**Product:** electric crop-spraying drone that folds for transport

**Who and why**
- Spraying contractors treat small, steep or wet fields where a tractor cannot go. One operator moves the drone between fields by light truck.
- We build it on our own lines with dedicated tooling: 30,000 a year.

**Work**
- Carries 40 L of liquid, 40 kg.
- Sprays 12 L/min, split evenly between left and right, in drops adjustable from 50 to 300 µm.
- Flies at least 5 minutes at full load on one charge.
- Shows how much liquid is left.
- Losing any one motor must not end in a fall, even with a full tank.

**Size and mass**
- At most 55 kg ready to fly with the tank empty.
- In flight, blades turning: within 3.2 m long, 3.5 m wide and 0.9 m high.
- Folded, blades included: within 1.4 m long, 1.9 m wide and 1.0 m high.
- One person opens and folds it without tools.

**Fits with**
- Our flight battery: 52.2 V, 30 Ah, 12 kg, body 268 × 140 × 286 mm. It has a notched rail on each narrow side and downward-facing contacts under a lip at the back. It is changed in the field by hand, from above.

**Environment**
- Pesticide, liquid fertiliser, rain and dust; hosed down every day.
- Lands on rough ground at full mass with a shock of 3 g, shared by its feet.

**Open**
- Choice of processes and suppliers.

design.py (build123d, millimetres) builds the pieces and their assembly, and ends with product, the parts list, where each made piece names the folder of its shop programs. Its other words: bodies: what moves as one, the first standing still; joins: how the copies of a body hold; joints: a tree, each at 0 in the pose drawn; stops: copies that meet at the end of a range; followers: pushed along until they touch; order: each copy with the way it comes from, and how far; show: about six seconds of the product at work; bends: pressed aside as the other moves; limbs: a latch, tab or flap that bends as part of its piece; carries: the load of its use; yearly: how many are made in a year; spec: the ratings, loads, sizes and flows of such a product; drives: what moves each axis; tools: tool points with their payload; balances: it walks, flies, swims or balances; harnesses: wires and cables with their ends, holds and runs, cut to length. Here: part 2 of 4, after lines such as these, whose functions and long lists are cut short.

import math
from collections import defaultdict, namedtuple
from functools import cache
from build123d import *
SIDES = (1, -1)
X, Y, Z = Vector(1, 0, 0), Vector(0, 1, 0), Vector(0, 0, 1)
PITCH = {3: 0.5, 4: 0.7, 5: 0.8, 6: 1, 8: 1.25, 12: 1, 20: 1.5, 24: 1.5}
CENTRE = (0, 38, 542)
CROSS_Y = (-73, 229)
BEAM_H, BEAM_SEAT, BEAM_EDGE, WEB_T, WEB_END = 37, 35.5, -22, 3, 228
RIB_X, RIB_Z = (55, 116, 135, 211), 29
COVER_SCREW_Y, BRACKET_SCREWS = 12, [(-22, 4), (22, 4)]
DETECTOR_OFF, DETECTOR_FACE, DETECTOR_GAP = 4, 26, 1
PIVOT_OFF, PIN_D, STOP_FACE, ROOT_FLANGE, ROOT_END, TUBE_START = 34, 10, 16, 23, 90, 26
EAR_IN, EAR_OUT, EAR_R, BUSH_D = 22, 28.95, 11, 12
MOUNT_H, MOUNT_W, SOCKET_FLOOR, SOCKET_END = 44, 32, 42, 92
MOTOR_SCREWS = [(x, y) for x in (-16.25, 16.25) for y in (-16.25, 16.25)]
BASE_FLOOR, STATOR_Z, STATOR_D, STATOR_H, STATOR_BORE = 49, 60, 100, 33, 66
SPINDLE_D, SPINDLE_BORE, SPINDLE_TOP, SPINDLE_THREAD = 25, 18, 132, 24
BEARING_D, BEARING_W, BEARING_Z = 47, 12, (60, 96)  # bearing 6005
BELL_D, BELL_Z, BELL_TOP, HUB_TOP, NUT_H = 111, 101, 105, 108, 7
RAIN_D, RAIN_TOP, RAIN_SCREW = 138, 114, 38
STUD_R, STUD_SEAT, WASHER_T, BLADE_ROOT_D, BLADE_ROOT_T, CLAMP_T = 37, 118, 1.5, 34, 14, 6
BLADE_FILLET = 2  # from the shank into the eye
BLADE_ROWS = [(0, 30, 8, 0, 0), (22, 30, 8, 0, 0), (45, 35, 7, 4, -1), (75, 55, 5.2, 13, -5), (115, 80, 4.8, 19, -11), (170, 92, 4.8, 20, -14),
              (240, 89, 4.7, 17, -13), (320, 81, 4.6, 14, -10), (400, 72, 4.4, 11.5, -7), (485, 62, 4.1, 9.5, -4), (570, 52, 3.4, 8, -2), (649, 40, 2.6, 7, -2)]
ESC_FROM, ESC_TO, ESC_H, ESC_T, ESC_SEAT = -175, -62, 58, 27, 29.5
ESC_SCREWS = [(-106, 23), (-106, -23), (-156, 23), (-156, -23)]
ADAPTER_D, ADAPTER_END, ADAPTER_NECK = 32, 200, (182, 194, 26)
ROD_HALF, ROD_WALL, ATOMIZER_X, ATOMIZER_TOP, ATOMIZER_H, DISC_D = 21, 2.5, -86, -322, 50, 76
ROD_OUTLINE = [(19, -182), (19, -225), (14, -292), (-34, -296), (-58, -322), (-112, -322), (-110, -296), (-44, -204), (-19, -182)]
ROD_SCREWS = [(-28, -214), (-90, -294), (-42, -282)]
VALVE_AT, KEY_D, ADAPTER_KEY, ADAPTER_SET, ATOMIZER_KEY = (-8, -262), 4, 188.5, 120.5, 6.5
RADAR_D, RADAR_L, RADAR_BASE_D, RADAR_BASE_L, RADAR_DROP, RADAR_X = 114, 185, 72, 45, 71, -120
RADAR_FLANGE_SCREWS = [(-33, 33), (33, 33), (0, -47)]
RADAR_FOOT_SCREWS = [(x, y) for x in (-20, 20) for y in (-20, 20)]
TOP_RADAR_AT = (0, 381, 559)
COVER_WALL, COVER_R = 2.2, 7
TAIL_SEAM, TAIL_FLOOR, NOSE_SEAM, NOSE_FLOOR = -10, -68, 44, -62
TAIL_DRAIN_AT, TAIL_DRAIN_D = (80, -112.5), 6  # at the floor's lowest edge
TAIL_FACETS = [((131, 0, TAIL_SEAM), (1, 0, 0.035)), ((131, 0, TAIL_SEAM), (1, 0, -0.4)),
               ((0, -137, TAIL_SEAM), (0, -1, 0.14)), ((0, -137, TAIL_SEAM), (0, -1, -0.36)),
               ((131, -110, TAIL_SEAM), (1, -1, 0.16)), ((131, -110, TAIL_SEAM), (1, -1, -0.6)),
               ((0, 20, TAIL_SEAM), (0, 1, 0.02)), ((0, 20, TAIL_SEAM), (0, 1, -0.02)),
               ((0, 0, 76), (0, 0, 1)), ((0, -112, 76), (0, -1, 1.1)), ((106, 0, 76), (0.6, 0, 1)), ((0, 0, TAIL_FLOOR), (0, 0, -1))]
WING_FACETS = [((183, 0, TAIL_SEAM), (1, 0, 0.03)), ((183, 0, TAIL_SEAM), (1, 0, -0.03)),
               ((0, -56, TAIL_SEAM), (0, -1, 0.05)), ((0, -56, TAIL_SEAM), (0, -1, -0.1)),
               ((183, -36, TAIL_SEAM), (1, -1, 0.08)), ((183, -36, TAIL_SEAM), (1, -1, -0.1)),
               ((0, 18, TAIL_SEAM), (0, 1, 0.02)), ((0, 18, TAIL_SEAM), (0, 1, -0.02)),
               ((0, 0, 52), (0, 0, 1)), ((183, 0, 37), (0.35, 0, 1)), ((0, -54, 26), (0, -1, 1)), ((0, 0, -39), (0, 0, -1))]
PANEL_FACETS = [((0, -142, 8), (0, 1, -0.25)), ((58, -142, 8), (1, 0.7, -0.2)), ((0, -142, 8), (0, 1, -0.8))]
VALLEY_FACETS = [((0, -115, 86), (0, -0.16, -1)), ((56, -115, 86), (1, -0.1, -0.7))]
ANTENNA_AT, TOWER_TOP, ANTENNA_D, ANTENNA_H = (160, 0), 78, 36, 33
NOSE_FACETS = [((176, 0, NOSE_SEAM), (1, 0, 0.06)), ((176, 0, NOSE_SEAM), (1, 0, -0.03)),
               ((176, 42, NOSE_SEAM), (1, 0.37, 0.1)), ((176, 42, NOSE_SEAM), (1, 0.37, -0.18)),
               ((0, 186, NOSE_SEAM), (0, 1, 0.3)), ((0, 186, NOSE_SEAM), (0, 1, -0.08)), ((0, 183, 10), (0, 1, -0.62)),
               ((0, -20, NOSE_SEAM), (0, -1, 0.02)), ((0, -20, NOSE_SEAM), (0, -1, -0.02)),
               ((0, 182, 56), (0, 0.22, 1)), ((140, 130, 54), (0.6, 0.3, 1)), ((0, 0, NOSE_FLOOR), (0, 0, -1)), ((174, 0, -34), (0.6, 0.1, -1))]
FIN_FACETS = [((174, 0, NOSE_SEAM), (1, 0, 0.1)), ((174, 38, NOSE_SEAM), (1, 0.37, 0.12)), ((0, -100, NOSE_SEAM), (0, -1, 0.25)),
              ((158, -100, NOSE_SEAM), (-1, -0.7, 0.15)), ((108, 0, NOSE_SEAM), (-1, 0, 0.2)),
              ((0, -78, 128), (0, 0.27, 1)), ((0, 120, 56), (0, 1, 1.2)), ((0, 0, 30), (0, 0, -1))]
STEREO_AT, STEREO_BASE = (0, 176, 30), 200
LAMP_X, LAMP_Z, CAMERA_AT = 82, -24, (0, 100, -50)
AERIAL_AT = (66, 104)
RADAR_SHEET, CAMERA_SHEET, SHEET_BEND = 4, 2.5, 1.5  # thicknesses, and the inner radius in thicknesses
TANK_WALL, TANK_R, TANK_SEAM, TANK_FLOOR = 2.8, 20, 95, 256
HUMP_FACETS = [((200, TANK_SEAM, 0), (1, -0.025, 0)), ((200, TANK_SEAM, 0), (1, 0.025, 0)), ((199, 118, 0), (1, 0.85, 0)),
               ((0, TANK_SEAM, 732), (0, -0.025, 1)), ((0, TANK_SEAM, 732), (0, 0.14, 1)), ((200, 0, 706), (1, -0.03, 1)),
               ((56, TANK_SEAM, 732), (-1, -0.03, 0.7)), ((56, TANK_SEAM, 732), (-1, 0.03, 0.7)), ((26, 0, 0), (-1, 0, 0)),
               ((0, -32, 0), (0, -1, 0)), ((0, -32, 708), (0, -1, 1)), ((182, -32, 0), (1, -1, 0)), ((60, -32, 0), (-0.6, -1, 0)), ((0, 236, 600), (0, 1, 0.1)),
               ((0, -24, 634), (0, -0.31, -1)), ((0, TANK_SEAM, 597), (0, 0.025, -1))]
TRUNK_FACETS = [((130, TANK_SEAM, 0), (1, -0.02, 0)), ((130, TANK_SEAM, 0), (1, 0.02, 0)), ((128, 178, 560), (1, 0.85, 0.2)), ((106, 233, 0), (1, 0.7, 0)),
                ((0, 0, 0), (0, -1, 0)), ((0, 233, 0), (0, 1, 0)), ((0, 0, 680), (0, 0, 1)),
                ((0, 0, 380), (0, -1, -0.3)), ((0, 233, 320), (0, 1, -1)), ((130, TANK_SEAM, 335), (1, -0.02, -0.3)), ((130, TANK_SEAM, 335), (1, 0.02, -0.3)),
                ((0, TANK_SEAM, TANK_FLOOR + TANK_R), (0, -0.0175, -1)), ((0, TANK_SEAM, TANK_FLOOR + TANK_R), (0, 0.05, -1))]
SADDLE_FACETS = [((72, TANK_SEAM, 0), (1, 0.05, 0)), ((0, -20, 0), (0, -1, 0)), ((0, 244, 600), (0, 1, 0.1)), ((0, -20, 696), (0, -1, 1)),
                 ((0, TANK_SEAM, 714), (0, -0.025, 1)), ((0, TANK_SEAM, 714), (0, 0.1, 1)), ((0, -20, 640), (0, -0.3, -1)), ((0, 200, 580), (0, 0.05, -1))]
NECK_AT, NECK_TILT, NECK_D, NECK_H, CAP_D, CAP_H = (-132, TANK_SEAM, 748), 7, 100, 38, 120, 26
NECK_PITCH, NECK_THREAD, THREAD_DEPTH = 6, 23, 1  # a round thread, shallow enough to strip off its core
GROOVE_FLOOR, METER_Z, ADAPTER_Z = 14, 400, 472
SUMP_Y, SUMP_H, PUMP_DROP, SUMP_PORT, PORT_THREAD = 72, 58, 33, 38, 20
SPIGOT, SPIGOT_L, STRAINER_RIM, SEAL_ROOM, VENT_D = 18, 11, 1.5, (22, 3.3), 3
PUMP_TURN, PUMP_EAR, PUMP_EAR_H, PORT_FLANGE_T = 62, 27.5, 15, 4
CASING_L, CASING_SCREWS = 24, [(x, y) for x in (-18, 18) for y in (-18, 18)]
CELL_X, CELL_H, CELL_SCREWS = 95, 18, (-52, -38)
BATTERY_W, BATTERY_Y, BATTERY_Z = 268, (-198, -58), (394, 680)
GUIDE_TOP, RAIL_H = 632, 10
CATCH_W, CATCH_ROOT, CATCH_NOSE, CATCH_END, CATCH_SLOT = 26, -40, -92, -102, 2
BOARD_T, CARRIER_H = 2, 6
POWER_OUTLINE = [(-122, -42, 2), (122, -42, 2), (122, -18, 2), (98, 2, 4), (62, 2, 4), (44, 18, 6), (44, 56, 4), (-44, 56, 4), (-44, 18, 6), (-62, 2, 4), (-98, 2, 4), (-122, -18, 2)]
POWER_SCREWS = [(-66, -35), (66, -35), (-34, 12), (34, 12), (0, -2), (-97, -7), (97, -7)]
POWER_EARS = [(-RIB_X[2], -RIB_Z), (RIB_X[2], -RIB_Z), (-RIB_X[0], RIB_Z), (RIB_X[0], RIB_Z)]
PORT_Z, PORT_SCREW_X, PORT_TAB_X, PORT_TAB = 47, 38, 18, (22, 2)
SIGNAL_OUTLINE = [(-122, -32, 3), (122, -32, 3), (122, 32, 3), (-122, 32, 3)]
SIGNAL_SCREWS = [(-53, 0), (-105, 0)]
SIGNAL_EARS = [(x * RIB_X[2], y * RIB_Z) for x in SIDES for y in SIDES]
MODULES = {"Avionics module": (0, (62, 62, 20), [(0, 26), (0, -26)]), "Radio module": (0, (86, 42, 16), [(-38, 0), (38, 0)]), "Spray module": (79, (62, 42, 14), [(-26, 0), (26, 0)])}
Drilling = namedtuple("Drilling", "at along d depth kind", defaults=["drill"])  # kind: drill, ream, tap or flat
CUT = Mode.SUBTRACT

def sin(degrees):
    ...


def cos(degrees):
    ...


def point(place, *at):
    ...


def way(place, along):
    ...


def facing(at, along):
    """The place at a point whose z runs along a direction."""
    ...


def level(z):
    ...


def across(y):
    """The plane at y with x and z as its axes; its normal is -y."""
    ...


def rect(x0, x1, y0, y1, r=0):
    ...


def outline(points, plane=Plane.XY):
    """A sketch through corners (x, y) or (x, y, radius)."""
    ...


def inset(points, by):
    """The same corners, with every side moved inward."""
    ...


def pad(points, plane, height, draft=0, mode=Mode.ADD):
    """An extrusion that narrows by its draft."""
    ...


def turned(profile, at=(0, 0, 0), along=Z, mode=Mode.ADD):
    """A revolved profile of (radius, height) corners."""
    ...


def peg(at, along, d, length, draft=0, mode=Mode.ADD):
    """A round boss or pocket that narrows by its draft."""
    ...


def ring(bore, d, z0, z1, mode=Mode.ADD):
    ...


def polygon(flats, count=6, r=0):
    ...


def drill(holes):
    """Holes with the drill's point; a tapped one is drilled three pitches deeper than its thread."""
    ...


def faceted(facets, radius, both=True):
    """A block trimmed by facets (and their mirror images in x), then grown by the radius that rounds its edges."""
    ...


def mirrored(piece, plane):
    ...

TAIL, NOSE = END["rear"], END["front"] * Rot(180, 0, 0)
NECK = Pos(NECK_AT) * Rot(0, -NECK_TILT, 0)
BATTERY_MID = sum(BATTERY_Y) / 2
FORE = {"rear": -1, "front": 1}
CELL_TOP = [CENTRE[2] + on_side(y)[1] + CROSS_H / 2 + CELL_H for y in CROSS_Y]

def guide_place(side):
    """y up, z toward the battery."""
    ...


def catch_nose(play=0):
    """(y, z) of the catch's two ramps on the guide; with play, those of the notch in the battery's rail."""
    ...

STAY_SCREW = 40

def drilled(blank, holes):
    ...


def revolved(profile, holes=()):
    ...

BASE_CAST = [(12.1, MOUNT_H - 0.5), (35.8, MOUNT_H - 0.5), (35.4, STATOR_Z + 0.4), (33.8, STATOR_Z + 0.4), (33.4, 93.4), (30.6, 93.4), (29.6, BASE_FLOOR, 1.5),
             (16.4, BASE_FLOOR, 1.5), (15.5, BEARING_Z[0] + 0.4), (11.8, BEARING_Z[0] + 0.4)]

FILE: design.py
COLLAR_D, COLLAR_H = 29, 2
BASE_DRAIN_D, BASE_DRAIN_Z = 4, BASE_FLOOR + 1.5


def motor_base_casting():
    return revolved(BASE_CAST)


def motor_base_holes():
    drains = [Drilling((0, side * BASE_CAST[1][0], BASE_DRAIN_Z), Y * -side, BASE_DRAIN_D, 8) for side in SIDES]
    return [Drilling((x, y, MOUNT_H), Z, 5.5, 6) for x, y in MOTOR_SCREWS] + drains


def make_motor_base():
    with BuildPart() as base:
        add(motor_base_casting())
        turned([(0, 40), (40, 40), (40, MOUNT_H), (COLLAR_D / 2 + 0.2, MOUNT_H), (COLLAR_D / 2 + 0.2, MOUNT_H + COLLAR_H), (SPINDLE_D / 2 + 0.5, MOUNT_H + COLLAR_H),
                (SPINDLE_D / 2, MOUNT_H + COLLAR_H + 0.5), (SPINDLE_D / 2, BEARING_Z[0]), (20, BEARING_Z[0]), (20, STATOR_Z + STATOR_H),
                (STATOR_BORE / 2 - 0.53, STATOR_Z + STATOR_H), (STATOR_BORE / 2 - 0.03, STATOR_Z + STATOR_H - 0.5), (STATOR_BORE / 2 - 0.03, STATOR_Z), (40, STATOR_Z), (40, 100), (0, 100)], mode=CUT)
        drill(motor_base_holes())
    return base.part


SPINDLE_RELIEF = (HUB_TOP - 1, HUB_TOP + 2, 21.8)


def make_motor_spindle():
    """Stands still and is hollow, for the hose and the wires of the spray rod."""
    seat, low, high = SPINDLE_D / 2, *SPINDLE_RELIEF[:2]
    return revolved([(SPINDLE_BORE / 2, MOUNT_H), (COLLAR_D / 2, MOUNT_H), (COLLAR_D / 2, MOUNT_H + COLLAR_H), (seat + 0.02, MOUNT_H + COLLAR_H), (seat + 0.02, BEARING_Z[0] - 1),
                     (seat + 0.005, BEARING_Z[0] - 0.5), (seat + 0.005, low - 0.5), (seat - 0.5, low), (SPINDLE_RELIEF[2] / 2, low), (SPINDLE_RELIEF[2] / 2, high),
                     (SPINDLE_THREAD / 2, high), (SPINDLE_THREAD / 2, SPINDLE_TOP - 1), (SPINDLE_THREAD / 2 - 1, SPINDLE_TOP), (SPINDLE_BORE / 2, SPINDLE_TOP)])


SPACER_BORE, SPACER_D = 25.2, 28


def make_bearing_spacer():
    return revolved(rect(SPACER_BORE / 2, SPACER_D / 2, BEARING_Z[0] + BEARING_W, BEARING_Z[1]))


SPIGOT_D, SPIGOT_Z, HUB_BORE = 106.95, 97.5, 43
BEARING_SEAT = BEARING_D - 0.02  # N7, for a bearing 6005


def motor_bell_casting():
    with BuildPart() as bell:
        turned([(22.9, BEARING_Z[0] - 0.4), (26.8, BEARING_Z[0] - 0.4), (27.6, BELL_Z, 1), (50.6, BELL_Z, 1), (51, SPIGOT_Z), (53.8, SPIGOT_Z), (54, BELL_Z - 0.4), (55.9, BELL_Z - 0.4),
                (56, BELL_TOP), (27.6, BELL_TOP, 1), (27.2, HUB_TOP + 0.4), (23.1, HUB_TOP + 0.4), (22.8, BEARING_Z[1] + 0.4), (21.2, BEARING_Z[1] + 0.4),
                (20.8, BEARING_Z[0] + BEARING_W - 0.4), (22.6, BEARING_Z[0] + BEARING_W - 0.4)])
        for side in SIDES:
            peg((side * STUD_R, 0, BELL_TOP), Z, 22, STUD_SEAT + 0.4 - BELL_TOP, 1.5)
            peg((side * STUD_R, 0, BELL_Z), Z, 8.4, 20, -1, CUT)
            peg((0, side * RAIN_SCREW, BELL_TOP), Z, 9, RAIN_TOP - 2 - BELL_TOP, 2)
        for angle in (38, 64, 116, 142, 218, 244, 296, 322):
            peg((39 * cos(angle), 39 * sin(angle), BELL_TOP), -Z, 13, 4.2, -3, CUT)  # cooling air
    return bell.part


def motor_bell_holes():
    return [*(Drilling((side * STUD_R, 0, STUD_SEAT), -Z, PIN_D, STUD_SEAT - BELL_Z + 2, "ream") for side in SIDES),
            *(Drilling((0, side * RAIN_SCREW, RAIN_TOP - 2), -Z, 3, 12, "tap") for side in SIDES)]


def make_motor_bell():
    seat, low, high = BEARING_SEAT / 2, *BEARING_Z
    with BuildPart() as bell:
        add(motor_bell_casting())
        turned([(0, 50), (30, 50), (30, low), (seat + 0.5, low), (seat, low + 0.5), (seat, low + BEARING_W), (HUB_BORE / 2, low + BEARING_W), (HUB_BORE / 2, high),
                (seat, high), (seat, HUB_TOP - 0.1), (seat + 1, HUB_TOP + 0.9), (seat + 1, STUD_SEAT), (60, STUD_SEAT), (60, 125), (0, 125)], mode=CUT)
        turned([(SPIGOT_D / 2, 90), (60, 90), (60, 110), (BELL_D / 2, 110), (BELL_D / 2, BELL_Z), (SPIGOT_D / 2, BELL_Z)], mode=CUT)
        drill(motor_bell_holes())
    return bell.part


RAIN_RIM = RAIN_TOP - 10


def make_rain_disc():
    r = RAIN_D / 2
    with BuildPart() as disc:
        turned([(20, RAIN_TOP), (50, RAIN_TOP, 20), (r - 0.3, RAIN_TOP - 5, 2), (r, RAIN_RIM), (r - 2, RAIN_RIM), (r - 2.2, RAIN_TOP - 6.6, 0.5), (49.7, RAIN_TOP - 2, 18), (20, RAIN_TOP - 2)])
        for side in SIDES:
            peg((side * STUD_R, 0, RAIN_TOP), -Z, 22.4, 3, mode=CUT)
            peg((0, side * RAIN_SCREW, RAIN_TOP), -Z, 3.4, 3, mode=CUT)
    return disc.part


def blade_lines(row, sense):
    """Points of a section's upper face, camber line and lower face, from the leading edge back."""
    x, chord, thick, angle, lead = row
    lines = [], [], []
    for s in (0, 0.04, 0.14, 0.32, 0.55, 0.8, 1):
        half = 0.5 + (thick / 2 - 0.5) * 2.6 * math.sqrt(s) * (1 - s)
        y, z = lead + (0.5 - s) * chord * cos(angle), (0.4 - s) * chord * sin(angle) + 0.2 * (chord - 30) * s * (1 - s)
        for line, rise in zip(lines, (half, 0, -half)):
            line.append(Vector(x, sense * y, z + rise))
    return lines


def chord_curve(points):
    return Edge.make_spline(points, parameters=[0, 0.08, 0.2, 0.38, 0.59, 0.82, 1])


def blade(sense):
    sections = []
    for row in BLADE_ROWS:
        upper, _, lower = blade_lines(row, sense)
        sections.append(Face(Wire([chord_curve(upper), Edge.make_line(upper[-1], lower[-1]), chord_curve(lower), Edge.make_line(lower[0], upper[0])])))
    r, h = BLADE_ROOT_D / 2, BLADE_ROOT_T / 2
    with BuildPart() as piece:
        loft(sections)
        turned([(0, -h), (r - 0.2, -h, 0.8), (r, 0), (r - 0.2, h, 0.8), (0, h)])
        fillet([edge for edge in sharp_edges(piece.part, hollow=True) if edge.length > h], BLADE_FILLET)
        for side in SIDES:
            turned([(9, h), (9.3, 1.6, 0.8), (13.1, 1.6, 0.8), (13.4, h)], along=Z * side, mode=CUT)
        for y in (-3, 3, 9):
            pad(rect(14.5 - y / 4, 68, sense * y - 1.4, sense * y + 1.4, 1.2), level(-h), h + 1.2, 1, CUT)  # cores the shank out from below
        peg((0, 0, -h), Z, PIN_D + 0.25, BLADE_ROOT_T, mode=CUT)
    return piece.part


def make_blade_ccw():
    return blade(1)


def make_blade_cw():
    return blade(-1)


WASHER_D, WASHER_BORE = 32, 10.3


def make_blade_washer():
    return revolved(rect(WASHER_BORE / 2, WASHER_D / 2, 0, WASHER_T))


def blade_clamp_casting():
    end = STUD_R + 15
    with BuildPart() as clamp:
        pad([(end, -13, 12), (end, 13, 12), (24, 17, 10), (0, 37, 29), (-24, 17, 10), (-end, 13, 12), (-end, -13, 12), (-24, -17, 10), (0, -37, 29), (24, -17, 10)], Plane.XY, CLAMP_T, 4)
        peg((0, 0, CLAMP_T), Z, 50, 3, 35)
        peg((0, 0, 0), Z, ADAPTER_D + 4, CLAMP_T + 3, -3, CUT)
        for side in SIDES:
            pad(rect(-9, 9, side * 20, side * 26, 2), Plane.XY, -11, 2)  # stops the folding blades
    return clamp.part


def blade_clamp_holes():
    """Reamed, so that the clamp ties the two studs together against the pull of the blades."""
    return [Drilling((side * STUD_R, 0, CLAMP_T), -Z, PIN_D, CLAMP_T + 2, "ream") for side in SIDES]


def make_blade_clamp():
    return drilled(blade_clamp_casting(), blade_clamp_holes())


NUT_TOP = HUB_TOP + NUT_H


def spindle_cap_moulding():
    return revolved([(11.2, NUT_TOP), (15, NUT_TOP), (14.5, 147, 3), (0, 150), (0, 147.5), (10.9, 145, 1)])


def spindle_cap_holes():
    """Tapped after moulding, in place of an unscrewing core"""
    return [Drilling((0, 0, NUT_TOP), Z, SPINDLE_THREAD, SPINDLE_TOP + 2.5 - NUT_TOP, "tap")]


def make_spindle_cap():
    return drilled(spindle_cap_moulding(), spindle_cap_holes())


# Spray rod

def spray_adapter_holes():
    """Two for the rod's keys, and one for the set screw that keeps the rod pointing along the arm."""
    return [*(Drilling((0, side * ADAPTER_NECK[2] / 2, ADAPTER_KEY), Y * -side, KEY_D, 5) for side in SIDES), Drilling((0, ADAPTER_D / 2, ADAPTER_SET), -Y, 4, 6, "tap")]


def make_spray_adapter():
    r, (low, high, neck) = ADAPTER_D / 2, ADAPTER_NECK
    return revolved([(SPINDLE_THREAD / 2, NUT_TOP), (r - 0.5, NUT_TOP), (r, NUT_TOP + 0.5), (r, low), (neck / 2, low), (neck / 2, high), (r - 1, high), (r - 1, ADAPTER_END),
                     (SPINDLE_BORE / 2, ADAPTER_END), (SPINDLE_BORE / 2, SPINDLE_TOP + 9.35), (11.25, SPINDLE_TOP + 8), (11.25, SPINDLE_TOP + 3), (SPINDLE_THREAD / 2, SPINDLE_TOP + 3)], spray_adapter_holes())


def rod_body(under):
    """Half of the spray rod lying on its seam, or a surface that far under its skin."""
    rows = ((0, under), (ROD_HALF - 6 - 0.4 * under, 0.3 + under), (ROD_HALF - under, 6 + 0.4 * under))
    return Solid.make_loft([outline(inset([(x, y, 9) for x, y in ROD_OUTLINE], by), level(z)).outer_wire() for z, by in rows], ruled=True)


ATOMIZER_NECK, VALVE_D = 24, 26


def rod_openings():
    """Half-round seats for the adapter's neck, the atomizer's neck and the valve's outlet."""
    return [Solid.make_cylinder(d / 2, length, Plane((x, y, 0), -Z, Y)) for x, y, d, length in
            ((0, -ADAPTER_NECK[1] - 1, ADAPTER_NECK[2], 16), (ATOMIZER_X, ATOMIZER_TOP - 2, ATOMIZER_NECK, 16), (VALVE_AT[0], VALVE_AT[1] - 38, 12, 14), (VALVE_AT[0], VALVE_AT[1] - 20, VALVE_D, 40))]


def rod_half(hole):
    with BuildPart() as rod:
        add(rod_body(0))
        add(rod_body(ROD_WALL), mode=CUT)
        for x0, x1, y in ((-23, 17, 1.3 - ADAPTER_NECK[1]), (ATOMIZER_X - 23, ATOMIZER_X + 30, ATOMIZER_TOP + 8.7), (-28, 14.5, VALVE_AT[1] + 10), (-28, 13, VALVE_AT[1] - 10)):
            add(pad(rect(x0, x1, y - 0.9, y + 0.9), Plane.XY, ROD_HALF, -0.8, Mode.PRIVATE) & rod_body(1))
        for x, y in ROD_SCREWS:
            peg((x, y, 0), Z, 8, ROD_HALF - 1, -1)
        add(rod_openings(), mode=CUT)
        for x, y in ((0, -ADAPTER_KEY), (ATOMIZER_X, ATOMIZER_TOP + ATOMIZER_KEY)):
            peg((x, y, ROD_HALF - 2.4), -Z, KEY_D, 8.6, 1)  # keys the neck against turning
        for x, y in ROD_SCREWS:
            turned(hole, (x, y, 0), mode=CUT)
    return rod.part


def make_spray_rod():
    return rod_half([(0, 0), (1.5, 0), (1.32, ROD_HALF - 2), (0, ROD_HALF - 2)])


def make_spray_rod_lid():
    return mirrored(rod_half([(0, 0), (2.1, 0), (1.9, ROD_HALF), (0, ROD_HALF)]), Plane.XZ)


DISC_SHAFT, DISC_FLAT = 8, 3


def make_spray_disc():
    """Liquid lands by the hub, runs out between the ribs and is torn into drops by the pins at the rim."""
    r = DISC_D / 2
    with BuildPart() as disc:
        turned([(1.7, 0), (r, 0), (r - 0.1, 2.5), (6.5, 2.5), (6.3, 9), (DISC_SHAFT / 2 + 0.02, 9), (DISC_SHAFT / 2 + 0.02, 2.5), (1.7, 2.5)])
        pad(rect(DISC_FLAT + 0.02, 5, -3, 3), level(2.5), 6.5)
        for k in range(12):
            spoke = level(2.5).rotated((0, 0, 30 * k))
            pad(rect(18, r - 6, -0.7, 0.7), spoke, 2)
            for turn in (7.5, 22.5):
                pad(rect(r - 3, r - 0.8, -2.5, 2.5), spoke.rotated((0, 0, turn)), 5, 2)
    return disc.part


# Covers

@cache
def tail_body(under):
    """The tail's skin, or a surface that far under it."""
    with BuildPart() as tail:
        add(faceted(TAIL_FACETS, COVER_R - under))
        add(faceted(WING_FACETS, COVER_R - under))
        add(faceted(PANEL_FACETS, 3 + under), mode=CUT)
        add(faceted(VALLEY_FACETS, 3 + under), mode=CUT)
        for side in SIDES:
            turned([(0, 30), (23.5 - under, 30), (21.5 - under, TOWER_TOP - under, 3.2 - under), (0, TOWER_TOP - under)], (side * ANTENNA_AT[0], ANTENNA_AT[1], 0))
    return tail.part


RADAR_SEAT = NOSE.inverse() * Pos(TOP_RADAR_AT)
PLINTH = Plane(RADAR_SEAT * Pos(0, 0, RADAR_BASE_L - 2))


@cache
def nose_body(under):
    """The nose's skin, or a surface that far under it."""
    fin = faceted(FIN_FACETS, COVER_R - under, both=False)
    with BuildPart() as nose:
        peg((0, PLINTH.origin.Y, 50), Z, 164 - 2 * under, 90, 12)
        split(bisect_by=PLINTH.offset(-under), keep=Keep.BOTTOM)
        add([faceted(NOSE_FACETS, COVER_R - under), fin, fin.mirror(Plane.YZ)])
    return nose.part


def cover_screws(end, up):
    """Where a cover's screws stand on the end frame, in the coordinates of the tail or the nose."""
    return [Vector(side * RIB_X[up > 0], -FORE[end] * COVER_SCREW_Y, up * BEAM_SEAT) for side in SIDES]


def cover_wells(end, up, grow):
    return [Solid.make_cone(4.5 + grow, 5.7 + grow, 110, Plane(at + Z * (up * (COVER_WALL - grow)), z_dir=Z * up)) for at in cover_screws(end, up)]


def notch(points, z0, z1):
    return pad(points, level(z0), z1 - z0, 1.5, Mode.PRIVATE)


def cover_notches(end, up):
    """Openings that run in from the seam: for the end frame, the legs, the battery's nose, the side tubes and the lenses."""
    if end == "rear" and up > 0:
        return [notch(rect(-250, 250, -27, 60), TAIL_SEAM - 1, BEAM_SEAT + 0.03), notch(rect(-54, 54, -40, 60, 8), TAIL_SEAM - 1, 100)]
    if end == "rear":
        return [notch(rect(-250, 250, -27, 60), TAIL_SEAM + 1, -BEAM_SEAT - 0.03), *(notch(rect(side * 122, side * 250, -34, 60), TAIL_SEAM + 1, -60) for side in SIDES)]
    if up > 0:
        over_tube = [(-24, NOSE_SEAM - 1), (-25, NOSE_SEAM + 3), (-50, NOSE_SEAM + 3), (-130, NOSE_SEAM + 34), (-131, NOSE_SEAM - 1)]
        return [pad(over_tube, Plane.YZ.offset(-250), 500, mode=Mode.PRIVATE), peg((0, PLINTH.origin.Y, NOSE_SEAM), Z, RADAR_D + 9, 100, 1, Mode.PRIVATE)]
    eye = STEREO_BASE / 2
    return [notch(rect(-250, 250, -130, 27), NOSE_SEAM + 1, -BEAM_SEAT - 0.03), *(notch(rect(side * 121, side * 250, -60, 28), NOSE_SEAM + 1, -90) for side in SIDES),
            *(pad([(side * eye - 13, NOSE_SEAM + 1), (side * eye - 11, STEREO_AT[2] - 11, 10), (side * eye + 11, STEREO_AT[2] - 11, 10), (side * eye + 13, NOSE_SEAM + 1)], across(182), -16, mode=Mode.PRIVATE) for side in SIDES),
            peg((*CAMERA_AT[:2], 0), -Z, 78, 90, 1, Mode.PRIVATE)]


COVERS = {"rear": (tail_body, TAIL_SEAM), "front": (nose_body, NOSE_SEAM)}
SEAM_GAP = 0.15


def cover(end, up):
    body, seam = COVERS[end]
    with BuildPart() as shell:
        add(body(0))
        split(bisect_by=level(seam + up * SEAM_GAP), keep=Keep.TOP if up > 0 else Keep.BOTTOM)
        add(body(COVER_WALL).cut(*cover_wells(end, up, COVER_WALL)), mode=CUT)
        if seam * up > BEAM_SEAT:
            add([well.split(level(seam + 1), Keep.BOTTOM) for well in cover_wells(end, up, COVER_WALL)])
        for opening in cover_wells(end, up, 0) + cover_notches(end, up):
            add(opening, mode=CUT)
        drill([Drilling(at, Z * up, 4.4, 3) for at in cover_screws(end, up)])
        if end == "rear" and up < 0:
            drill([Drilling((side * TAIL_DRAIN_AT[0], TAIL_DRAIN_AT[1], TAIL_FLOOR - COVER_R), Z, TAIL_DRAIN_D, 3) for side in SIDES])
    return shell.part


def tail_top_holes():
    return [Drilling((side * ANTENNA_AT[0], ANTENNA_AT[1], TOWER_TOP), -Z, 12.4, 3) for side in SIDES]


def make_tail_top():
    return drilled(cover("rear", 1), tail_top_holes())


def make_tail_bottom():
    return cover("rear", -1)


def make_nose_top():
    return cover("front", 1)


def lamp_place(side):
    """On the outside of the chin."""
    at, normal = NOSE_FACETS[6]
    return facing(Vector(side * LAMP_X, at[1] - normal[2] * (LAMP_Z - at[2]), LAMP_Z) + Vector(normal).normalized() * COVER_R, normal)


def aerial_place(side):
    return facing((side * AERIAL_AT[0], AERIAL_AT[1], NOSE_FLOOR - COVER_R), -Z)


def nose_bottom_holes():
    return [Drilling(at.position, -way(at, Z), 12.4, 3) for side in SIDES for at in (lamp_place(side), aerial_place(side))]


def make_nose_bottom():
    return drilled(cover("front", -1), nose_bottom_holes())


# Bent brackets in the nose: thickness, width, the corners (y, z) of the face that lies on the frame, and holes (leg, along it, x, d)
def radar_bracket_sizes():
    deck = [point(RADAR_SEAT, 0, y, -RADAR_SHEET) for y in (-44, 56)]
    top = STEREO_AT[2] + 13
    path = [(-18, BEAM_SEAT), (16, BEAM_SEAT), (deck[0].Y, deck[0].Z), (deck[1].Y, deck[1].Z), (148, top), (STEREO_AT[1] + 2, top)]
    holes = [(0, 18 - y, x, 4.5) for x, y in BRACKET_SCREWS] + [(2, 44 + y, x, 4.5) for x, y in RADAR_FOOT_SCREWS] + [(2, 44, 0, 30)]
    return RADAR_SHEET, 88, path, holes + [(4, STEREO_AT[1] - 156, x, 4.5) for x in (-22, 22)]


def camera_bracket_sizes():
    low = -CAMERA_AT[2] - CAMERA_SHEET
    path = [(-18, BEAM_SEAT), (16, BEAM_SEAT), (34, low), (CAMERA_AT[1] + 24, low)]
    return CAMERA_SHEET, 60, path, [(0, 18 - y, x, 4.5) for x, y in BRACKET_SCREWS] + [(2, CAMERA_AT[1] - 34, x, d) for x, d in ((-18, 3.4), (0, 18), (18, 3.4))]


def bent_strip(thickness, width, path, holes):
    spots, radius = [Vector(p) for p in path], SHEET_BEND * thickness
    ways = [(b - a).normalized() for a, b in zip(spots, spots[1:])]
    normals = [Vector(-w.Y, w.X) for w in ways]
    under, over = [], []
    for k, at in enumerate(spots):
        before, after = normals[max(k - 1, 0)], normals[min(k, len(ways) - 1)]
        turn = before.cross(after).Z
        lifted = at + (before + after) * (thickness / (1 + before.dot(after)))
        bend = 0 < k < len(ways)
        under.append((at.X, at.Y, bend * (radius + thickness * (turn > 0))))
        over.append((lifted.X, lifted.Y, bend * (radius + thickness * (turn < 0))))
    with BuildPart() as strip:
        pad(under + over[::-1], Plane.YZ.offset(-width / 2), width)
        fillet([edge for edge in strip.edges().filter_by(Axis.Z) if abs(edge.length - thickness) < 0.01], radius)
        for leg, along, x, d in holes:
            at = spots[leg] + ways[leg] * along
            peg((x, at.X, at.Y), (0, normals[leg].X, normals[leg].Y), d, thickness, mode=CUT)
    return strip.part


def make_radar_bracket():
    return bent_strip(*radar_bracket_sizes())


def make_camera_bracket():
    return bent_strip(*camera_bracket_sizes())


# Boards and their carriers

PORT_SCREWS = [(side * PORT_SCREW_X, PORT_Z) for side in SIDES]
MODULE_SCREWS = [(middle + x, y) for middle, _, screws in MODULES.values() for x, y in screws]


HAND = {1: "R", -1: "L"}
Socket = namedtuple("Socket", "board ref at nets")


def bus(side):
    return [f"CANH_{HAND[side]}", f"CANL_{HAND[side]}"]


def arm_nets(end, side):
    """Throttle of the upper and lower motor, the arm's detector, and on a rear arm the atomizer's speed and the valve."""
    arm = end[0].upper() + HAND[side]
    return [f"{net}_{arm}" for net in ("UPPER", "LOWER", "OPEN", "DISC", "VALVE")]


SENSOR_BUS = ["+12V", "GND", "CANH_S", "CANL_S"]
TOP_RADAR_NETS, REAR_RADAR_NETS = ([rail, *SENSOR_BUS[1:]] for rail in ("+12V_AUX", "+12V_OUT"))
SPRAY_NETS = ["AUX_R", "GND", "PUMP_R", "FLOW", "AUX_L", "GND", "PUMP_L", "LEVEL"]
CELL_NETS = [["EXCITE", "GND", f"CELL{k}_P", f"CELL{k}_N"] for k in (1, 2, 3)]


def board_sockets():
    power, signal = {}, {}
    for side, arm_x, detector_x in ((1, -66, -46), (-1, 89, 71)):
        (upper, lower, opened, disc, valve), front = arm_nets("rear", side), arm_nets("front", side)
        link = ["AUX_" + HAND[side], "GND", "AUX_NOSE" if side > 0 else "+12V_OUT", *bus(side), upper, lower, opened, disc, valve]
        power |= {("rear power", side): ((side * 50, -20), ["VBAT", "GND"]), ("front power", side): ((side * 17, -20), ["VBAT", "GND"]),
                  ("rear arm", side): ((side * 106, -28), [upper, lower, "GND", *bus(side), "AUX_DISC_" + HAND[side], "GND", disc, "+12V_OUT", valve]),
                  ("rear link", side): ((side * 78, -12), link), ("rear detector", side): ((side * 82, -31), ["+12V_OUT", "GND", opened])}
        signal |= {("front arm", side): ((arm_x, -22), [*front[:2], "GND", *bus(side), "GND"]), ("front link", side): ((side * -70, 21), link),
                   ("front detector", side): ((detector_x, -22), ["+12V_OUT", "GND", front[2]]), ("lamp", side): ((side * -104, 19), ["+12V_OUT", "LAMPS"])}
    signal |= {"rear radar": ((110, -20), REAR_RADAR_NETS), "top radar": ((43, 18), TOP_RADAR_NETS), "load cells": ((48, -22), sum(CELL_NETS, [])), "spray": ((-104, -20), SPRAY_NETS)}
    return {name: Socket(piece, f"J{k}", *row) for piece, rows in (("Power board", power), ("Signal board", signal)) for k, (name, row) in enumerate(rows.items(), 1)}


SOCKETS = board_sockets()


def board(shape, holes, slots=()):
    with BuildPart() as piece:
        pad(shape, Plane.XY, BOARD_T)
        drill([Drilling((x, y, BOARD_T), -Z, 3.2, 3) for x, y in holes])
        for x, y in slots:
            pad(rect(x - PORT_TAB[0] / 2, x + PORT_TAB[0] / 2, y - PORT_TAB[1] / 2, y + PORT_TAB[1] / 2, PORT_TAB[1] / 2), Plane.XY, BOARD_T, mode=CUT)
    return piece.part


def make_power_board():
    return board(POWER_OUTLINE, POWER_SCREWS + PORT_SCREWS, [(side * PORT_TAB_X, PORT_Z) for side in SIDES])


def make_signal_board():
    return board(SIGNAL_OUTLINE, SIGNAL_SCREWS + MODULE_SCREWS)


EAR_T = 3


def carrier(shape, ears, pilots, passages, windows):
    """A tray with a rim round the board, posts under it and ears for the frame."""
    with BuildPart() as tray:
        pad(inset(shape, -2.5), Plane.XY, CARRIER_H + BOARD_T + 1, 1)
        for x, y in ears:
            pad(rect(x - math.copysign(15, x), x + math.copysign(6, x), y - 5.3, y + 5.3, 5), Plane.XY, EAR_T, 1)
        pad(inset(shape, -0.4), level(2), CARRIER_H + BOARD_T, -1, CUT)
        for window in windows:
            pad(window, Plane.XY, 12, -1, CUT)
        for spots, d in ((pilots, 2.4), (passages, 3.3)):
            for x, y in spots:
                peg((x, y, 2), Z, 7, CARRIER_H - 2, 1)
                peg((x, y, 0), Z, d, CARRIER_H, mode=CUT)
        drill([Drilling((x, y, EAR_T), -Z, 4.4, 4) for x, y in ears])
    return tray.part


def make_power_carrier():
    return carrier(POWER_OUTLINE, POWER_EARS, POWER_SCREWS, [], [rect(-60, 60, PORT_Z - 9.5, 80)])


def make_signal_carrier():
    return carrier(SIGNAL_OUTLINE, SIGNAL_EARS, SIGNAL_SCREWS, MODULE_SCREWS, [rect(MODULES[m][0] - 15, MODULES[m][0] + 15, -5, 5, 2) for m in ("Radio module", "Spray module")])


# Tank and pumps

def tank_seats():
    """Ledges that sit on the load cells."""
    rear, front = (CENTRE[1] + y for y in CROSS_Y)
    return [[((0, rear, CELL_TOP[0] + 6), (0, 0, -1)), ((0, rear - 6, 0), (0, -1, 0)), ((118, rear, 0), (1, -0.1, 0)), ((0, 0, 660), (0, 0, 1)), ((0, 20, 0), (0, 1, 0))],
            [((0, front, CELL_TOP[1] + 6), (0, 0, -1)), ((0, front + 3, CELL_TOP[1]), (0, 1, 0.2)), ((50, front, 0), (1, 0.3, 0)), ((0, 0, 640), (0, 0, 1)), ((0, 200, 0), (0, -1, 0))]]


def round_thread(radius, start):
    """One and a half turns of a bead along a helix."""
    path = Edge.make_helix(NECK_PITCH, NECK_PITCH / 2, radius)
    half = Solid.sweep(Face(Wire.make_circle(1.4, Plane(path @ 0, X, path % 0))), path, is_frenet=True)
    return [Pos(0, 0, start + k * NECK_PITCH / 2) * Rot(0, 0, 180 * k) * half for k in range(3)]

@cache
def tank_body(under):
    """The tank's skin, or a surface that far under it, about its neck and before that is trimmed."""
    hump, neck = faceted(HUMP_FACETS, TANK_R - under, both=False), NECK_D / 2 - THREAD_DEPTH - under
    groove = [((0, GROOVE_FLOOR - 8, 0), (0, 1, 0)), ((36, GROOVE_FLOOR - 8, 0), (1, 0.5, 0)), ((0, GROOVE_FLOOR - 8, 505), (0, 0.6, 1))]
    with BuildPart() as upright:
        add(faceted(TRUNK_FACETS, TANK_R - under))
        add(faceted(groove, 8 + under), mode=CUT)
        for lobe in (faceted(SADDLE_FACETS, TANK_R - under), hump, hump.mirror(Plane.YZ), *(faceted(seat, 6 - under) for seat in tank_seats())):
            add(lobe)
    with BuildPart() as tank:
        add(NECK.inverse() * upright.part)
        turned([(0, -30), (62 - under, -30), (56.5 - 1.05 * under, 5 - 0.45 * under, 9 - under), (neck, 13.5 - 0.35 * under, 7 + under), (neck, 100 - under), (0, 100 - under)])
        fillet(sharp_edges(tank.part, hollow=False), 9 - under)
        fillet(sharp_edges(tank.part, hollow=True), 4 + under)
        if not under:
            add(round_thread(NECK_D / 2 - 1.4, NECK_THREAD))
    return tank.part


def sharp_edges(piece, hollow):
    """The edges at which two faces meet in a hollow angle, or in a proud one."""
    normals = defaultdict(list)
    for face in piece.faces():
        for edge in face.edges():
            normals[edge].append(face.normal_at(edge @ 0.5))
    return [edge for edge, n in normals.items() if n[0].get_angle(n[-1]) > 2 and (n[0].cross(n[-1]).dot(edge % 0.5) < 0) == hollow]


def tank_blowing():
    with BuildPart() as tank:
        add(tank_body(0))
        add(tank_body(TANK_WALL), mode=CUT)
        split(bisect_by=level(NECK_H), keep=Keep.BOTTOM)
    return tank.part


SUMP = Pos(0, TANK_SEAM, TANK_FLOOR + TANK_R) * Rot(-1, 0, 0) * Pos(0, SUMP_Y - TANK_SEAM, -TANK_R)


def tank_holes():
    outlet = NECK.inverse() * SUMP
    return [Drilling(outlet.position, way(outlet, Z), 40, 5)]


def make_tank():
    return drilled(tank_blowing(), tank_holes())


GASKET_T = 2
CAP_ROOF = NECK_H + GASKET_T - 0.3


def make_tank_cap():
    """A threaded skirt inside a fluted grip. Air comes in through four holes, which an umbrella valve shuts against the liquid."""
    r, top = CAP_D / 2, CAP_ROOF + 2.5
    low = top - CAP_H
    with BuildPart() as cap:
        turned([(VENT_D / 2, top - 2), (30, top - 2), (34, top), (r - 3.5, top, 3), (r - 3, low), (r - 5.2, low), (r - 5.6, CAP_ROOF), (NECK_D / 2 + 2.6, CAP_ROOF), (NECK_D / 2 + 2.3, low + 2),
                (NECK_D / 2 + 0.3, low + 2), (NECK_D / 2, CAP_ROOF), (34.6, CAP_ROOF), (30.6, CAP_ROOF - 2), (VENT_D / 2, CAP_ROOF - 2)])
        drill([Drilling((x, y, top), -Z, VENT_D, 5) for x, y, _ in polygon(7.5, 4)])
        add(round_thread(NECK_D / 2 + 1.75 - THREAD_DEPTH, NECK_THREAD - 1.9))
        for k in range(12):
            pad(rect(r - 4.5, r, -1.5, 1.5, 1), level(low).rotated((0, 0, 30 * k)), CAP_H - 4, 1)
    return cap.part


GASKET_BORE, GASKET_D = 90, NECK_D + 0.1


def make_cap_gasket():
    return revolved(rect(GASKET_BORE / 2, GASKET_D / 2, 0, GASKET_T))


SUMP_FLANGE, PORT_FLANGE = rect(-SUMP_PORT, SUMP_PORT, -30, 30, 8), (19, -63)
PORTS = [Plane((side * SUMP_PORT, 0, -PUMP_DROP), Y * side, X * side).location * Rot(0, 0, side * PUMP_TURN) for side in SIDES]


def sump_cores():
    """Each forms an end face and the passage behind it; a port has a shoulder for the strainer and a recess for the O-ring."""
    bore, r, (seal_d, seal_l), (half, low) = (PORT_THREAD - PITCH[PORT_THREAD]) / 2, SPIGOT / 2, SEAL_ROOM, PORT_FLANGE
    well = turned([(0, 0), (22.2, 0), (21.2, 10 - SUMP_H, 3), (bore - 0.2, 10 - SUMP_H), (bore - 0.4, -SUMP_H), (0, -SUMP_H)], mode=Mode.PRIVATE)
    seat = -SPIGOT_L - STRAINER_RIM - 0.2
    port = [(0, -23), (7.6, -23), (7.75, seat), (r + 0.1, seat), (r + 0.22, -seal_l), (seal_d / 2 - 0.03, -seal_l), (seal_d / 2 + 0.02, -0.5), (seal_d / 2 + 0.4, 0), (0, 0)]
    ports = [turned(port, at.position, X * side, Mode.PRIVATE) - well + pad(rect(-half - 1, half + 1, low - 1, -2.5), Plane.YZ.offset(side * SUMP_PORT), side * 40, -1, Mode.PRIVATE) for at, side in zip(PORTS, SIDES)]
    return [well + pad(rect(-40, 40, -32, 32), Plane.XY, 40, -1, Mode.PRIVATE), *ports, pad(rect(-15, 15, -15, 15), level(-SUMP_H), -40, -1, Mode.PRIVATE)]


def sump_moulding():
    half, low = PORT_FLANGE
    with BuildPart() as sump:
        for side in SIDES:
            pad([(0, 0), (0, -3.5), (side * 31, -3), (side * 31, 0)], Plane.YZ.offset(-40), 80)
            for end in SIDES:
                pad(rect(end * (SUMP_PORT - PORT_FLANGE_T), end * (SUMP_PORT + 2), low, -1), across(0), side * half, 1)
        pad(SUMP_FLANGE, Plane.XY, low, mode=Mode.INTERSECT)
        turned([(0, 0), (25.5, 0), (24.8, 6.5 - SUMP_H, 5), (13.5, 6 - SUMP_H), (13.5, -SUMP_H), (0, -SUMP_H)])
        peg((-SUMP_PORT, 0, -PUMP_DROP), X, 27, 2 * SUMP_PORT)
        add(sump_cores(), mode=CUT)
    return sump.part


def sump_holes():
    return [Drilling((0, 0, -SUMP_H), Z, PORT_THREAD, 13, "tap"), *(Drilling(point(at, side * PUMP_EAR, 0, 0), way(at, -Z), 3.4, 5) for at in PORTS for side in SIDES)]


def make_sump():
    return drilled(sump_moulding(), sump_holes())


OUTLET_Z, OUTLET_TOP, CHAMBER_D, IMPELLER_D, IMPELLER_HUB = 13, 34, 36, 35, 9
CHAMBER = [(0, -SPIGOT_L), (6.6, -SPIGOT_L), (7, 3), (CHAMBER_D / 2 - 0.3, 7, 1), (CHAMBER_D / 2, CASING_L - 1.2), (CHAMBER_D / 2 + 2, CASING_L - 1.2), (CHAMBER_D / 2 + 2, CASING_L), (0, CASING_L)]


def spout_core(mode=Mode.ADD):
    return turned([(0, 15), (3.2, 15), (3.4, OUTLET_TOP), (5.5, OUTLET_TOP), (6, 70), (0, 70)], (0, 0, OUTLET_Z), Y, mode)


def make_pump_casing():
    """Liquid comes in along the axis and leaves by the spout; z runs from the sump toward the motor."""
    r = CHAMBER_D / 2
    with BuildPart() as casing:
        turned([(0, -SPIGOT_L), (SPIGOT / 2 - 0.6, -SPIGOT_L), (SPIGOT / 2 - 0.12, 0.8 - SPIGOT_L), (SPIGOT / 2, 0), (14, 0), (r + 3.3, 4, 2), (r + 3.5, OUTLET_Z), (r + 3.3, CASING_L), (0, CASING_L)])
        for x, y in CASING_SCREWS:
            for height in (CASING_L - OUTLET_Z, -3):
                spoke = Plane((0, 0, OUTLET_Z), (x, y, 0), Z)
                pad(rect(r + 1, math.hypot(x, y) + 4, -3.8, 3.8, 3), spoke, height, 1)
        ears = [(side * PUMP_EAR, 0) for side in SIDES]
        for height in (PUMP_EAR_H - OUTLET_Z, -OUTLET_Z):
            pad(rect(-PUMP_EAR, PUMP_EAR, -2, 2), level(OUTLET_Z), height, 1)
            for x, _ in ears:
                pad(rect(x - 4, x + 4, -4, 4, 3), level(OUTLET_Z), height, 1)
        peg((0, r, OUTLET_Z), Y, 11, OUTLET_TOP - r)
        turned(CHAMBER, mode=CUT)
        spout_core(CUT)
        for x, y in CASING_SCREWS + ears:
            for side in SIDES:
                peg((x, y, OUTLET_Z), Z * side, 3.2, OUTLET_Z, -0.6, CUT)
    return casing.part


def make_impeller():
    """Six vanes on a plate, swept back at the eye and radial at the tip, screwed onto the flat of the magnet rotor's shaft"""
    r = IMPELLER_D / 2
    with BuildPart() as impeller:
        turned([(3.03, 0), (r, 0), (r - 0.1, 2), (5.2, 2), (5, IMPELLER_HUB, 1), (1.7, IMPELLER_HUB), (1.7, 7), (3.03, 7)])
        for k in range(6):
            pad([(6.2, 2.6), (12, 0.85, 8), (r - 0.15, 0.85), (r - 0.15, -0.85), (11.8, -0.85, 10), (5.7, 1)], level(2).rotated((0, 0, 60 * k)), 13, 0.8)
        pad(rect(2.52, 3.5, -2, 2), Plane.XY, 7)
    return impeller.part


PLATE_H = 10
PLATE_SCREWS = [(side * 28, z - METER_Z) for z in (METER_Z, ADAPTER_Z) for side in SIDES]


def make_meter_plate():
    """Welded into the tank's groove, so that no screw pierces the tank"""
    with BuildPart() as plate:
        pad(rect(-34, 34, -14, ADAPTER_Z - METER_Z + 14, 5), Plane.XY, 2.5, 2)
        for x, y in PLATE_SCREWS:
            peg((x, y, 2.5), Z, 8, PLATE_H - 2.5, 1)
            peg((x, y, 1.5), Z, 2.7, PLATE_H, -0.5, CUT)
    return plate.part


# Bought units

PLUG_ROOMS = {"XT90": (21.3, 10.3, 10), "JST GH 2": (4, 4.5, 3), "JST GH 4": (6.5, 4.5, 3), "JST XH 3": (10.1, 6, 5), "Micro-Fit 2x2": (7.2, 7.2, 6)}
ROUND_PLUG_ROOMS = {"M8 3": (7, 7), "M8 4": (7, 7), "push-pull 8": (9, 10), "SMA": (5.5, 4)}
TERMINAL_PITCH = 6.5
Outlet = namedtuple("Outlet", "by at out row", defaults=[None])
ESC_OUTLETS = {name: Outlet(by, (ESC_TO, ESC_SEAT + ESC_T / 2, z), X, row) for name, by, z, row in (("phases", "screw", 15, Y), ("power", "XT90", 0, Z), ("signal", "JST GH 4", -15, Y))}
SLANT = Vector(cos(40), 0, sin(40))
OUTLETS = {"Top radar": Outlet("Micro-Fit 2x2", (0, 0, 0), -Z, X), "Rear radar": Outlet("M8 4", (0, 18, 0), -Z), "Stereo camera": Outlet("JST GH 4", (0, -18, 0), -Y, X),
           "Camera gimbal": Outlet("JST GH 4", (0, 0, 0), Z, X), "antenna": Outlet("SMA", (0, 0, -10), -Z), "Flow meter": Outlet("JST GH 4", (0, 20, 8), Y, X),
           "Tank adapter": Outlet("push-pull 8", SLANT * 20 + (4, 0, 8), SLANT), "Pump motor": Outlet("M8 3", (0, 23, 62), Y),
           "Atomizer motor": Outlet("JST XH 3", (4, 0, 14), Z, Y), "Spray valve": Outlet("JST GH 2", (-VALVE_D / 2, 0, 0), -X, Y)}
CAMERA_OUTLETS = {name: Outlet("JST GH 4", (0, y, 20), Z, X) for name, y in (("Stereo camera", 16), ("Camera gimbal", -16))}


def sockets(*outlets):
    for by, at, out, row in outlets:
        if by == "screw":
            for k in (-1, 0, 1):
                peg(Vector(at) + row * (k * TERMINAL_PITCH), -out, 4.5, 8, mode=CUT)
        elif row:
            w, h, depth = PLUG_ROOMS[by]
            pad(rect(-w / 2, w / 2, -h / 2, h / 2), Plane(Vector(at), row, out), -depth, mode=CUT)
            for pin in {"XT90": (-5.5, 5.5)}.get(by, ()):
                peg(Vector(at) + row * pin - out * depth, out, 4.5, depth - 1)
        else:
            peg(at, -out, *ROUND_PLUG_ROOMS[by], mode=CUT)


def with_sockets(case, *outlets):
    with BuildPart() as unit:
        add(case)
        sockets(*outlets)
    return unit.part


def make_stator():
    with BuildPart() as stator:
        ring(STATOR_BORE, STATOR_D, STATOR_Z, STATOR_Z + STATOR_H)
        turned(rect(37, 48, STATOR_Z - 4, STATOR_Z + STATOR_H + 4, 3))
    return stator.part


def make_magnet_ring():
    top = STATOR_Z + STATOR_H
    return revolved([(50.5, STATOR_Z), (53.5, STATOR_Z), (53.5, STATOR_Z - 1), (BELL_D / 2, STATOR_Z - 1), (BELL_D / 2, BELL_Z), (53.9, BELL_Z), (53.5, BELL_Z - 0.4), (53.5, top), (50.5, top)])


def make_bearing_inner_ring():
    return revolved([(SPINDLE_D / 2, 0), (16, 0), (16, BEARING_W), (SPINDLE_D / 2, BEARING_W)])


def make_bearing_outer_ring():
    r = BEARING_D / 2
    return revolved([(16.05, 0), (r - 0.3, 0), (r, 0.3), (r, BEARING_W - 0.3), (r - 0.3, BEARING_W), (16.05, BEARING_W)])


def make_pivot_bush():
    return revolved([(PIN_D / 2, 1), (9, 1), (9, 0), (BUSH_D / 2, 0), (BUSH_D / 2, -6), (PIN_D / 2, -6)])


def make_speed_controller():
    out = ESC_SEAT + ESC_T
    with BuildPart() as esc:
        pad([(ESC_FROM, ESC_SEAT), (ESC_TO, ESC_SEAT), (ESC_TO, out, 2), (ESC_FROM + 12, out, 3), (ESC_FROM, out - 12, 3)], level(-ESC_H / 2), ESC_H)
        chamfer(esc.faces().filter_by(Axis.Z).edges(), 1.5)
        with Locations((-115, out, 0)), GridLocations(7, 1, 11, 1):
            Box(4, 12, ESC_H, mode=CUT)
        for x, z in ESC_SCREWS:
            turned([(0, 0), (1.7, 0), (1.7, 10), (3.2, 10), (3.2, ESC_T), (0, ESC_T)], (x, ESC_SEAT, z), Y, CUT)
        for z in (-9, 0, 9):
            peg((ESC_FROM + 6.5, out - 6.5, z), (-1, 1, 0), 7, 1.8, 20)  # position lamp
        sockets(*ESC_OUTLETS.values())
    return esc.part


def make_arm_detector():
    """Its end faces the flange of the arm root, which comes into range only at the stop."""
    with BuildPart() as detector:
        pad(rect(-7, DETECTOR_FACE, -3.5, 3.5, 1), Plane.XY, 11)
        peg((0, 0, 0), Z, 3, 7, mode=CUT)
    return detector.part


def radar(screws):
    r, base = RADAR_D / 2, RADAR_BASE_D / 2
    with BuildPart() as unit:
        turned([(0, 0), (base, 0, 3), (base, RADAR_BASE_L), (r + 1, RADAR_BASE_L, 1), (r + 1, RADAR_BASE_L + 6), (r, RADAR_BASE_L + 7), (r + 1, RADAR_BASE_L + 8), (r + 1, RADAR_BASE_L + 15), (0, RADAR_BASE_L + 15)])
        for at in screws:
            peg(at, Z, 4, 10, mode=CUT)
    return unit.part


def make_top_radar():
    return with_sockets(radar([(x, y, 0) for x, y in RADAR_FOOT_SCREWS]), OUTLETS["Top radar"])


def make_rear_radar():
    return with_sockets(radar([(x, y, RADAR_BASE_L) for x, y in RADAR_FLANGE_SCREWS]), OUTLETS["Rear radar"])


RADOME = [(0, RADAR_BASE_L + 15), (RADAR_D / 2, RADAR_BASE_L + 15), (RADAR_D / 2 - 1.5, RADAR_L, 7), (0, RADAR_L)]


def make_top_radome():
    return revolved(RADOME)


def make_rear_radome():
    return revolved(RADOME, [Drilling((0, STAY_SCREW, RADAR_L), -Z, 4, 10, "flat")])


def make_stereo_camera():
    with BuildPart() as camera:
        pad(rect(-STEREO_BASE / 2 - 14, STEREO_BASE / 2 + 14, -13, 13, 5), across(6), 24)
        for side in SIDES:
            turned([(0, 0), (10, 0), (9.5, 12), (7, 12), (6, 10), (0, 11)], (side * STEREO_BASE / 2, 6, 0), Y)
            peg((side * 22, -8, 13), -Z, 4, 8, mode=CUT)
        sockets(OUTLETS["Stereo camera"])
    return camera.part


CAMERA_DROP = 58


def make_camera_gimbal():
    with BuildPart() as gimbal:
        turned([(0, 0), (28, 0), (34, -10), (34, -28, 4), (0, -28)])
        for side in SIDES:
            pad([(-16, -24), (16, -24), (13, -CAMERA_DROP - 13, 12), (-13, -CAMERA_DROP - 13, 12)], Plane.YZ.offset(side * 22), side * 8)
        peg((-27, 0, -CAMERA_DROP), X, 8.1, 54, mode=CUT)
        for side in SIDES:
            peg((side * 18, 0, 0), -Z, 3, 8, mode=CUT)
        sockets(OUTLETS["Camera gimbal"])
    return gimbal.part


def make_pilot_camera():
    with BuildPart() as camera:
        turned([(0, -26.9), (4, -26.9), (4, -21.5), (24, -21.5, 8), (24, 21.5, 8), (4, 21.5), (4, 26.9), (0, 26.9)], along=X)
        turned([(0, 18), (12, 18), (11, 27), (8, 27), (7, 25), (0, 26)], along=Y)
    return camera.part


STUD = [(0, -10), (6, -10), (6, 0)]


def make_lamp():
    return revolved([*STUD, (19, 0), (18, 8, 1), (15, 8), (14, 7), (0, 10)])


def make_positioning_antenna():
    return with_sockets(revolved([*STUD, (ANTENNA_D / 2, 0), (ANTENNA_D / 2 - 1, ANTENNA_H, 4), (0, ANTENNA_H)]), OUTLETS["antenna"])


def make_radio_antenna():
    return with_sockets(revolved([*STUD, (9, 0), (8.5, 8), (6, 12), (5, 70, 4), (0, 70)]), OUTLETS["antenna"])


def make_load_cell():
    """A bending beam, bolted at one end, with a pad on the other."""
    with BuildPart() as cell:
        pad([(-60, 0), (-30, 0), (-30, 2), (8, 2), (8, 13), (-30, 13), (-30, 9), (-60, 9)], across(7), 14)
        pad(rect(-26, -6, 4, 11, 3.4), across(7), 14, mode=CUT)
        pad([(-5, 13), (5, 13), (15, CELL_H - 2), (15, CELL_H), (-15, CELL_H), (-15, CELL_H - 2)], across(7), 14)
        drill([Drilling((x, 0, 9), -Z, 4.4, 10) for x in CELL_SCREWS])
    return cell.part


POWER_CARRIER = TAIL * Pos(0, BEAM_EDGE, 0) * Rot(90, 0, 0)
SIGNAL_CARRIER = NOSE * Pos(0, -BEAM_EDGE, 0) * Rot(0, 0, 180) * Rot(90, 0, 0)
PORT = POWER_CARRIER * Pos(0, PORT_Z, CARRIER_H)
BLADES_X = (-28, -20, -12, 12, 20, 28)


def make_battery_port():
    """Its blades float in the case to meet the battery; they are drawn fixed"""
    with BuildPart() as port:
        pad(rect(-43, 43, -8, 8, 2), Plane.XY, -24)
        for x in BLADES_X:
            pad([(8, -20), (20, -20, 3), (20, -6, 3), (8, -6)], Plane.YZ.offset(x - 1), 2)
        for x, _ in PORT_SCREWS:
            peg((x, 0, 0), -Z, 3, 9, mode=CUT)
    return port.part


def make_battery():
    w, d, (low, high) = BATTERY_W / 2, (BATTERY_Y[1] - BATTERY_Y[0]) / 2, BATTERY_Z
    nose = point(PORT, 0, 8, -24).Z + 0.5
    with BuildPart() as battery:
        pad(rect(-w, w, -d, d, 14), level(low), high - low)
        chamfer(battery.faces().filter_by(Axis.Z).edges(), 5)
        for side in SIDES:
            pad(rect(side * (w - 1), side * (w + RAIL_H), -16.2, 16.2, 2), level(low + 40), GUIDE_TOP - low - 40)
            pad(catch_nose(0.6), Plane(Pos(0, -BATTERY_MID, 0) * guide_place(side) * Plane.YZ.offset(-CATCH_W / 2).location), CATCH_W, mode=CUT)
            pad(rect(side * (w - 1), side * (w + 20), -30, 30, 4), level(GUIDE_TOP), 36)
            pad([(-104, high - 50, 6), (-104, low + 50, 6), (-44, low + 50, 4), (-30, low + 28, 4), (30, low + 28, 4), (44, low + 50, 4), (104, low + 50, 6), (104, high - 50, 6)], across(side * d), side * 3, 30, CUT)
        with Locations((0, 0, high)), GridLocations(12, 1, 13, 1):
            Box(5, 2 * d - 30, 8, mode=CUT)
        pad(rect(-48, 48, -d - 72, -d + 14, 6), level(nose), 19)
        for x in BLADES_X:
            pad(rect(x - 1.02, x + 1.02, -d - 69, -d - 50), level(nose), 14, mode=CUT)
        with BuildSketch(across(14)):
            with BuildLine():
                ThreePointArc((-122, high - 2), (0, high + 33), (122, high - 2))
                ThreePointArc((-112, high - 2), (0, high + 28), (112, high - 2))
                Line((-122, high - 2), (-112, high - 2))
                Line((122, high - 2), (112, high - 2))
            make_face()
        extrude(amount=28, dir=-Y)
        peg((100, 36, high), Z, 18, 1.5, 20)  # power button
    return battery.part


def module(name):
    """A sealed case on z = 0 whose connector reaches down to the board."""
    _, (w, d, h), screws = MODULES[name]
    with BuildPart() as case:
        pad(rect(-w / 2, w / 2, -d / 2, d / 2, 5), Plane.XY, h)
        chamfer(case.faces().sort_by(Axis.Z)[-1].edges(), 2)
        if name != "Avionics module":
            pad(rect(-13, 13, -3.5, 3.5, 1), Plane.XY, -CARRIER_H)
        for x, y in screws:
            peg((x, y, 0), Z, 3, 10, mode=CUT)
    return case.part


def make_avionics_module():
    return module("Avionics module")


def make_radio_module():
    return module("Radio module")


def make_spray_module():
    return module("Spray module")


def tank_unit(height):
    with BuildPart() as unit:
        pad(rect(-23, 23, -height / 2, height / 2, 4), level(-6), 26)
        pad(rect(-33, 33, -6, 6, 4), Plane.XY, 2.5)
        drill([Drilling((side * 28, 0, 2.5), -Z, 3.8, 3) for side in SIDES])
    return unit.part


def meter_outlet(side):
    out = Vector(side * SLANT.X, 0, SLANT.Z)
    return Outlet("fitting", out * 19 + (side * 13, 12, 11), out)


def make_flow_meter():
    with BuildPart() as meter:
        add(tank_unit(40))
        for side in SIDES:
            _, tip, out, _ = meter_outlet(side)
            peg((side * 13, -28, 11), Y, 11, 10)
            peg(tip, -out, 10, 14)
            peg((side * 13, -28, 11), Y, 7, 44, mode=CUT)
            peg(tip, -out, 6, 19, mode=CUT)
        sockets(OUTLETS["Flow meter"])
    return meter.part


def make_tank_adapter():
    with BuildPart() as adapter:
        add(tank_unit(30))
        peg(OUTLETS["Tank adapter"].at, -SLANT, 14, 14)
        sockets(OUTLETS["Tank adapter"])
    return adapter.part


def make_level_float():
    with BuildPart() as sensor:
        pad(polygon(27), Plane.XY, -9)
        turned([(0, 0), (PORT_THREAD / 2, 0), (PORT_THREAD / 2, 12), (3, 12), (3, 62), (8.5, 62, 2), (8.5, 80, 2), (3, 80), (3, 88), (0, 88)])
    return sensor.part


PUMP_L = 86
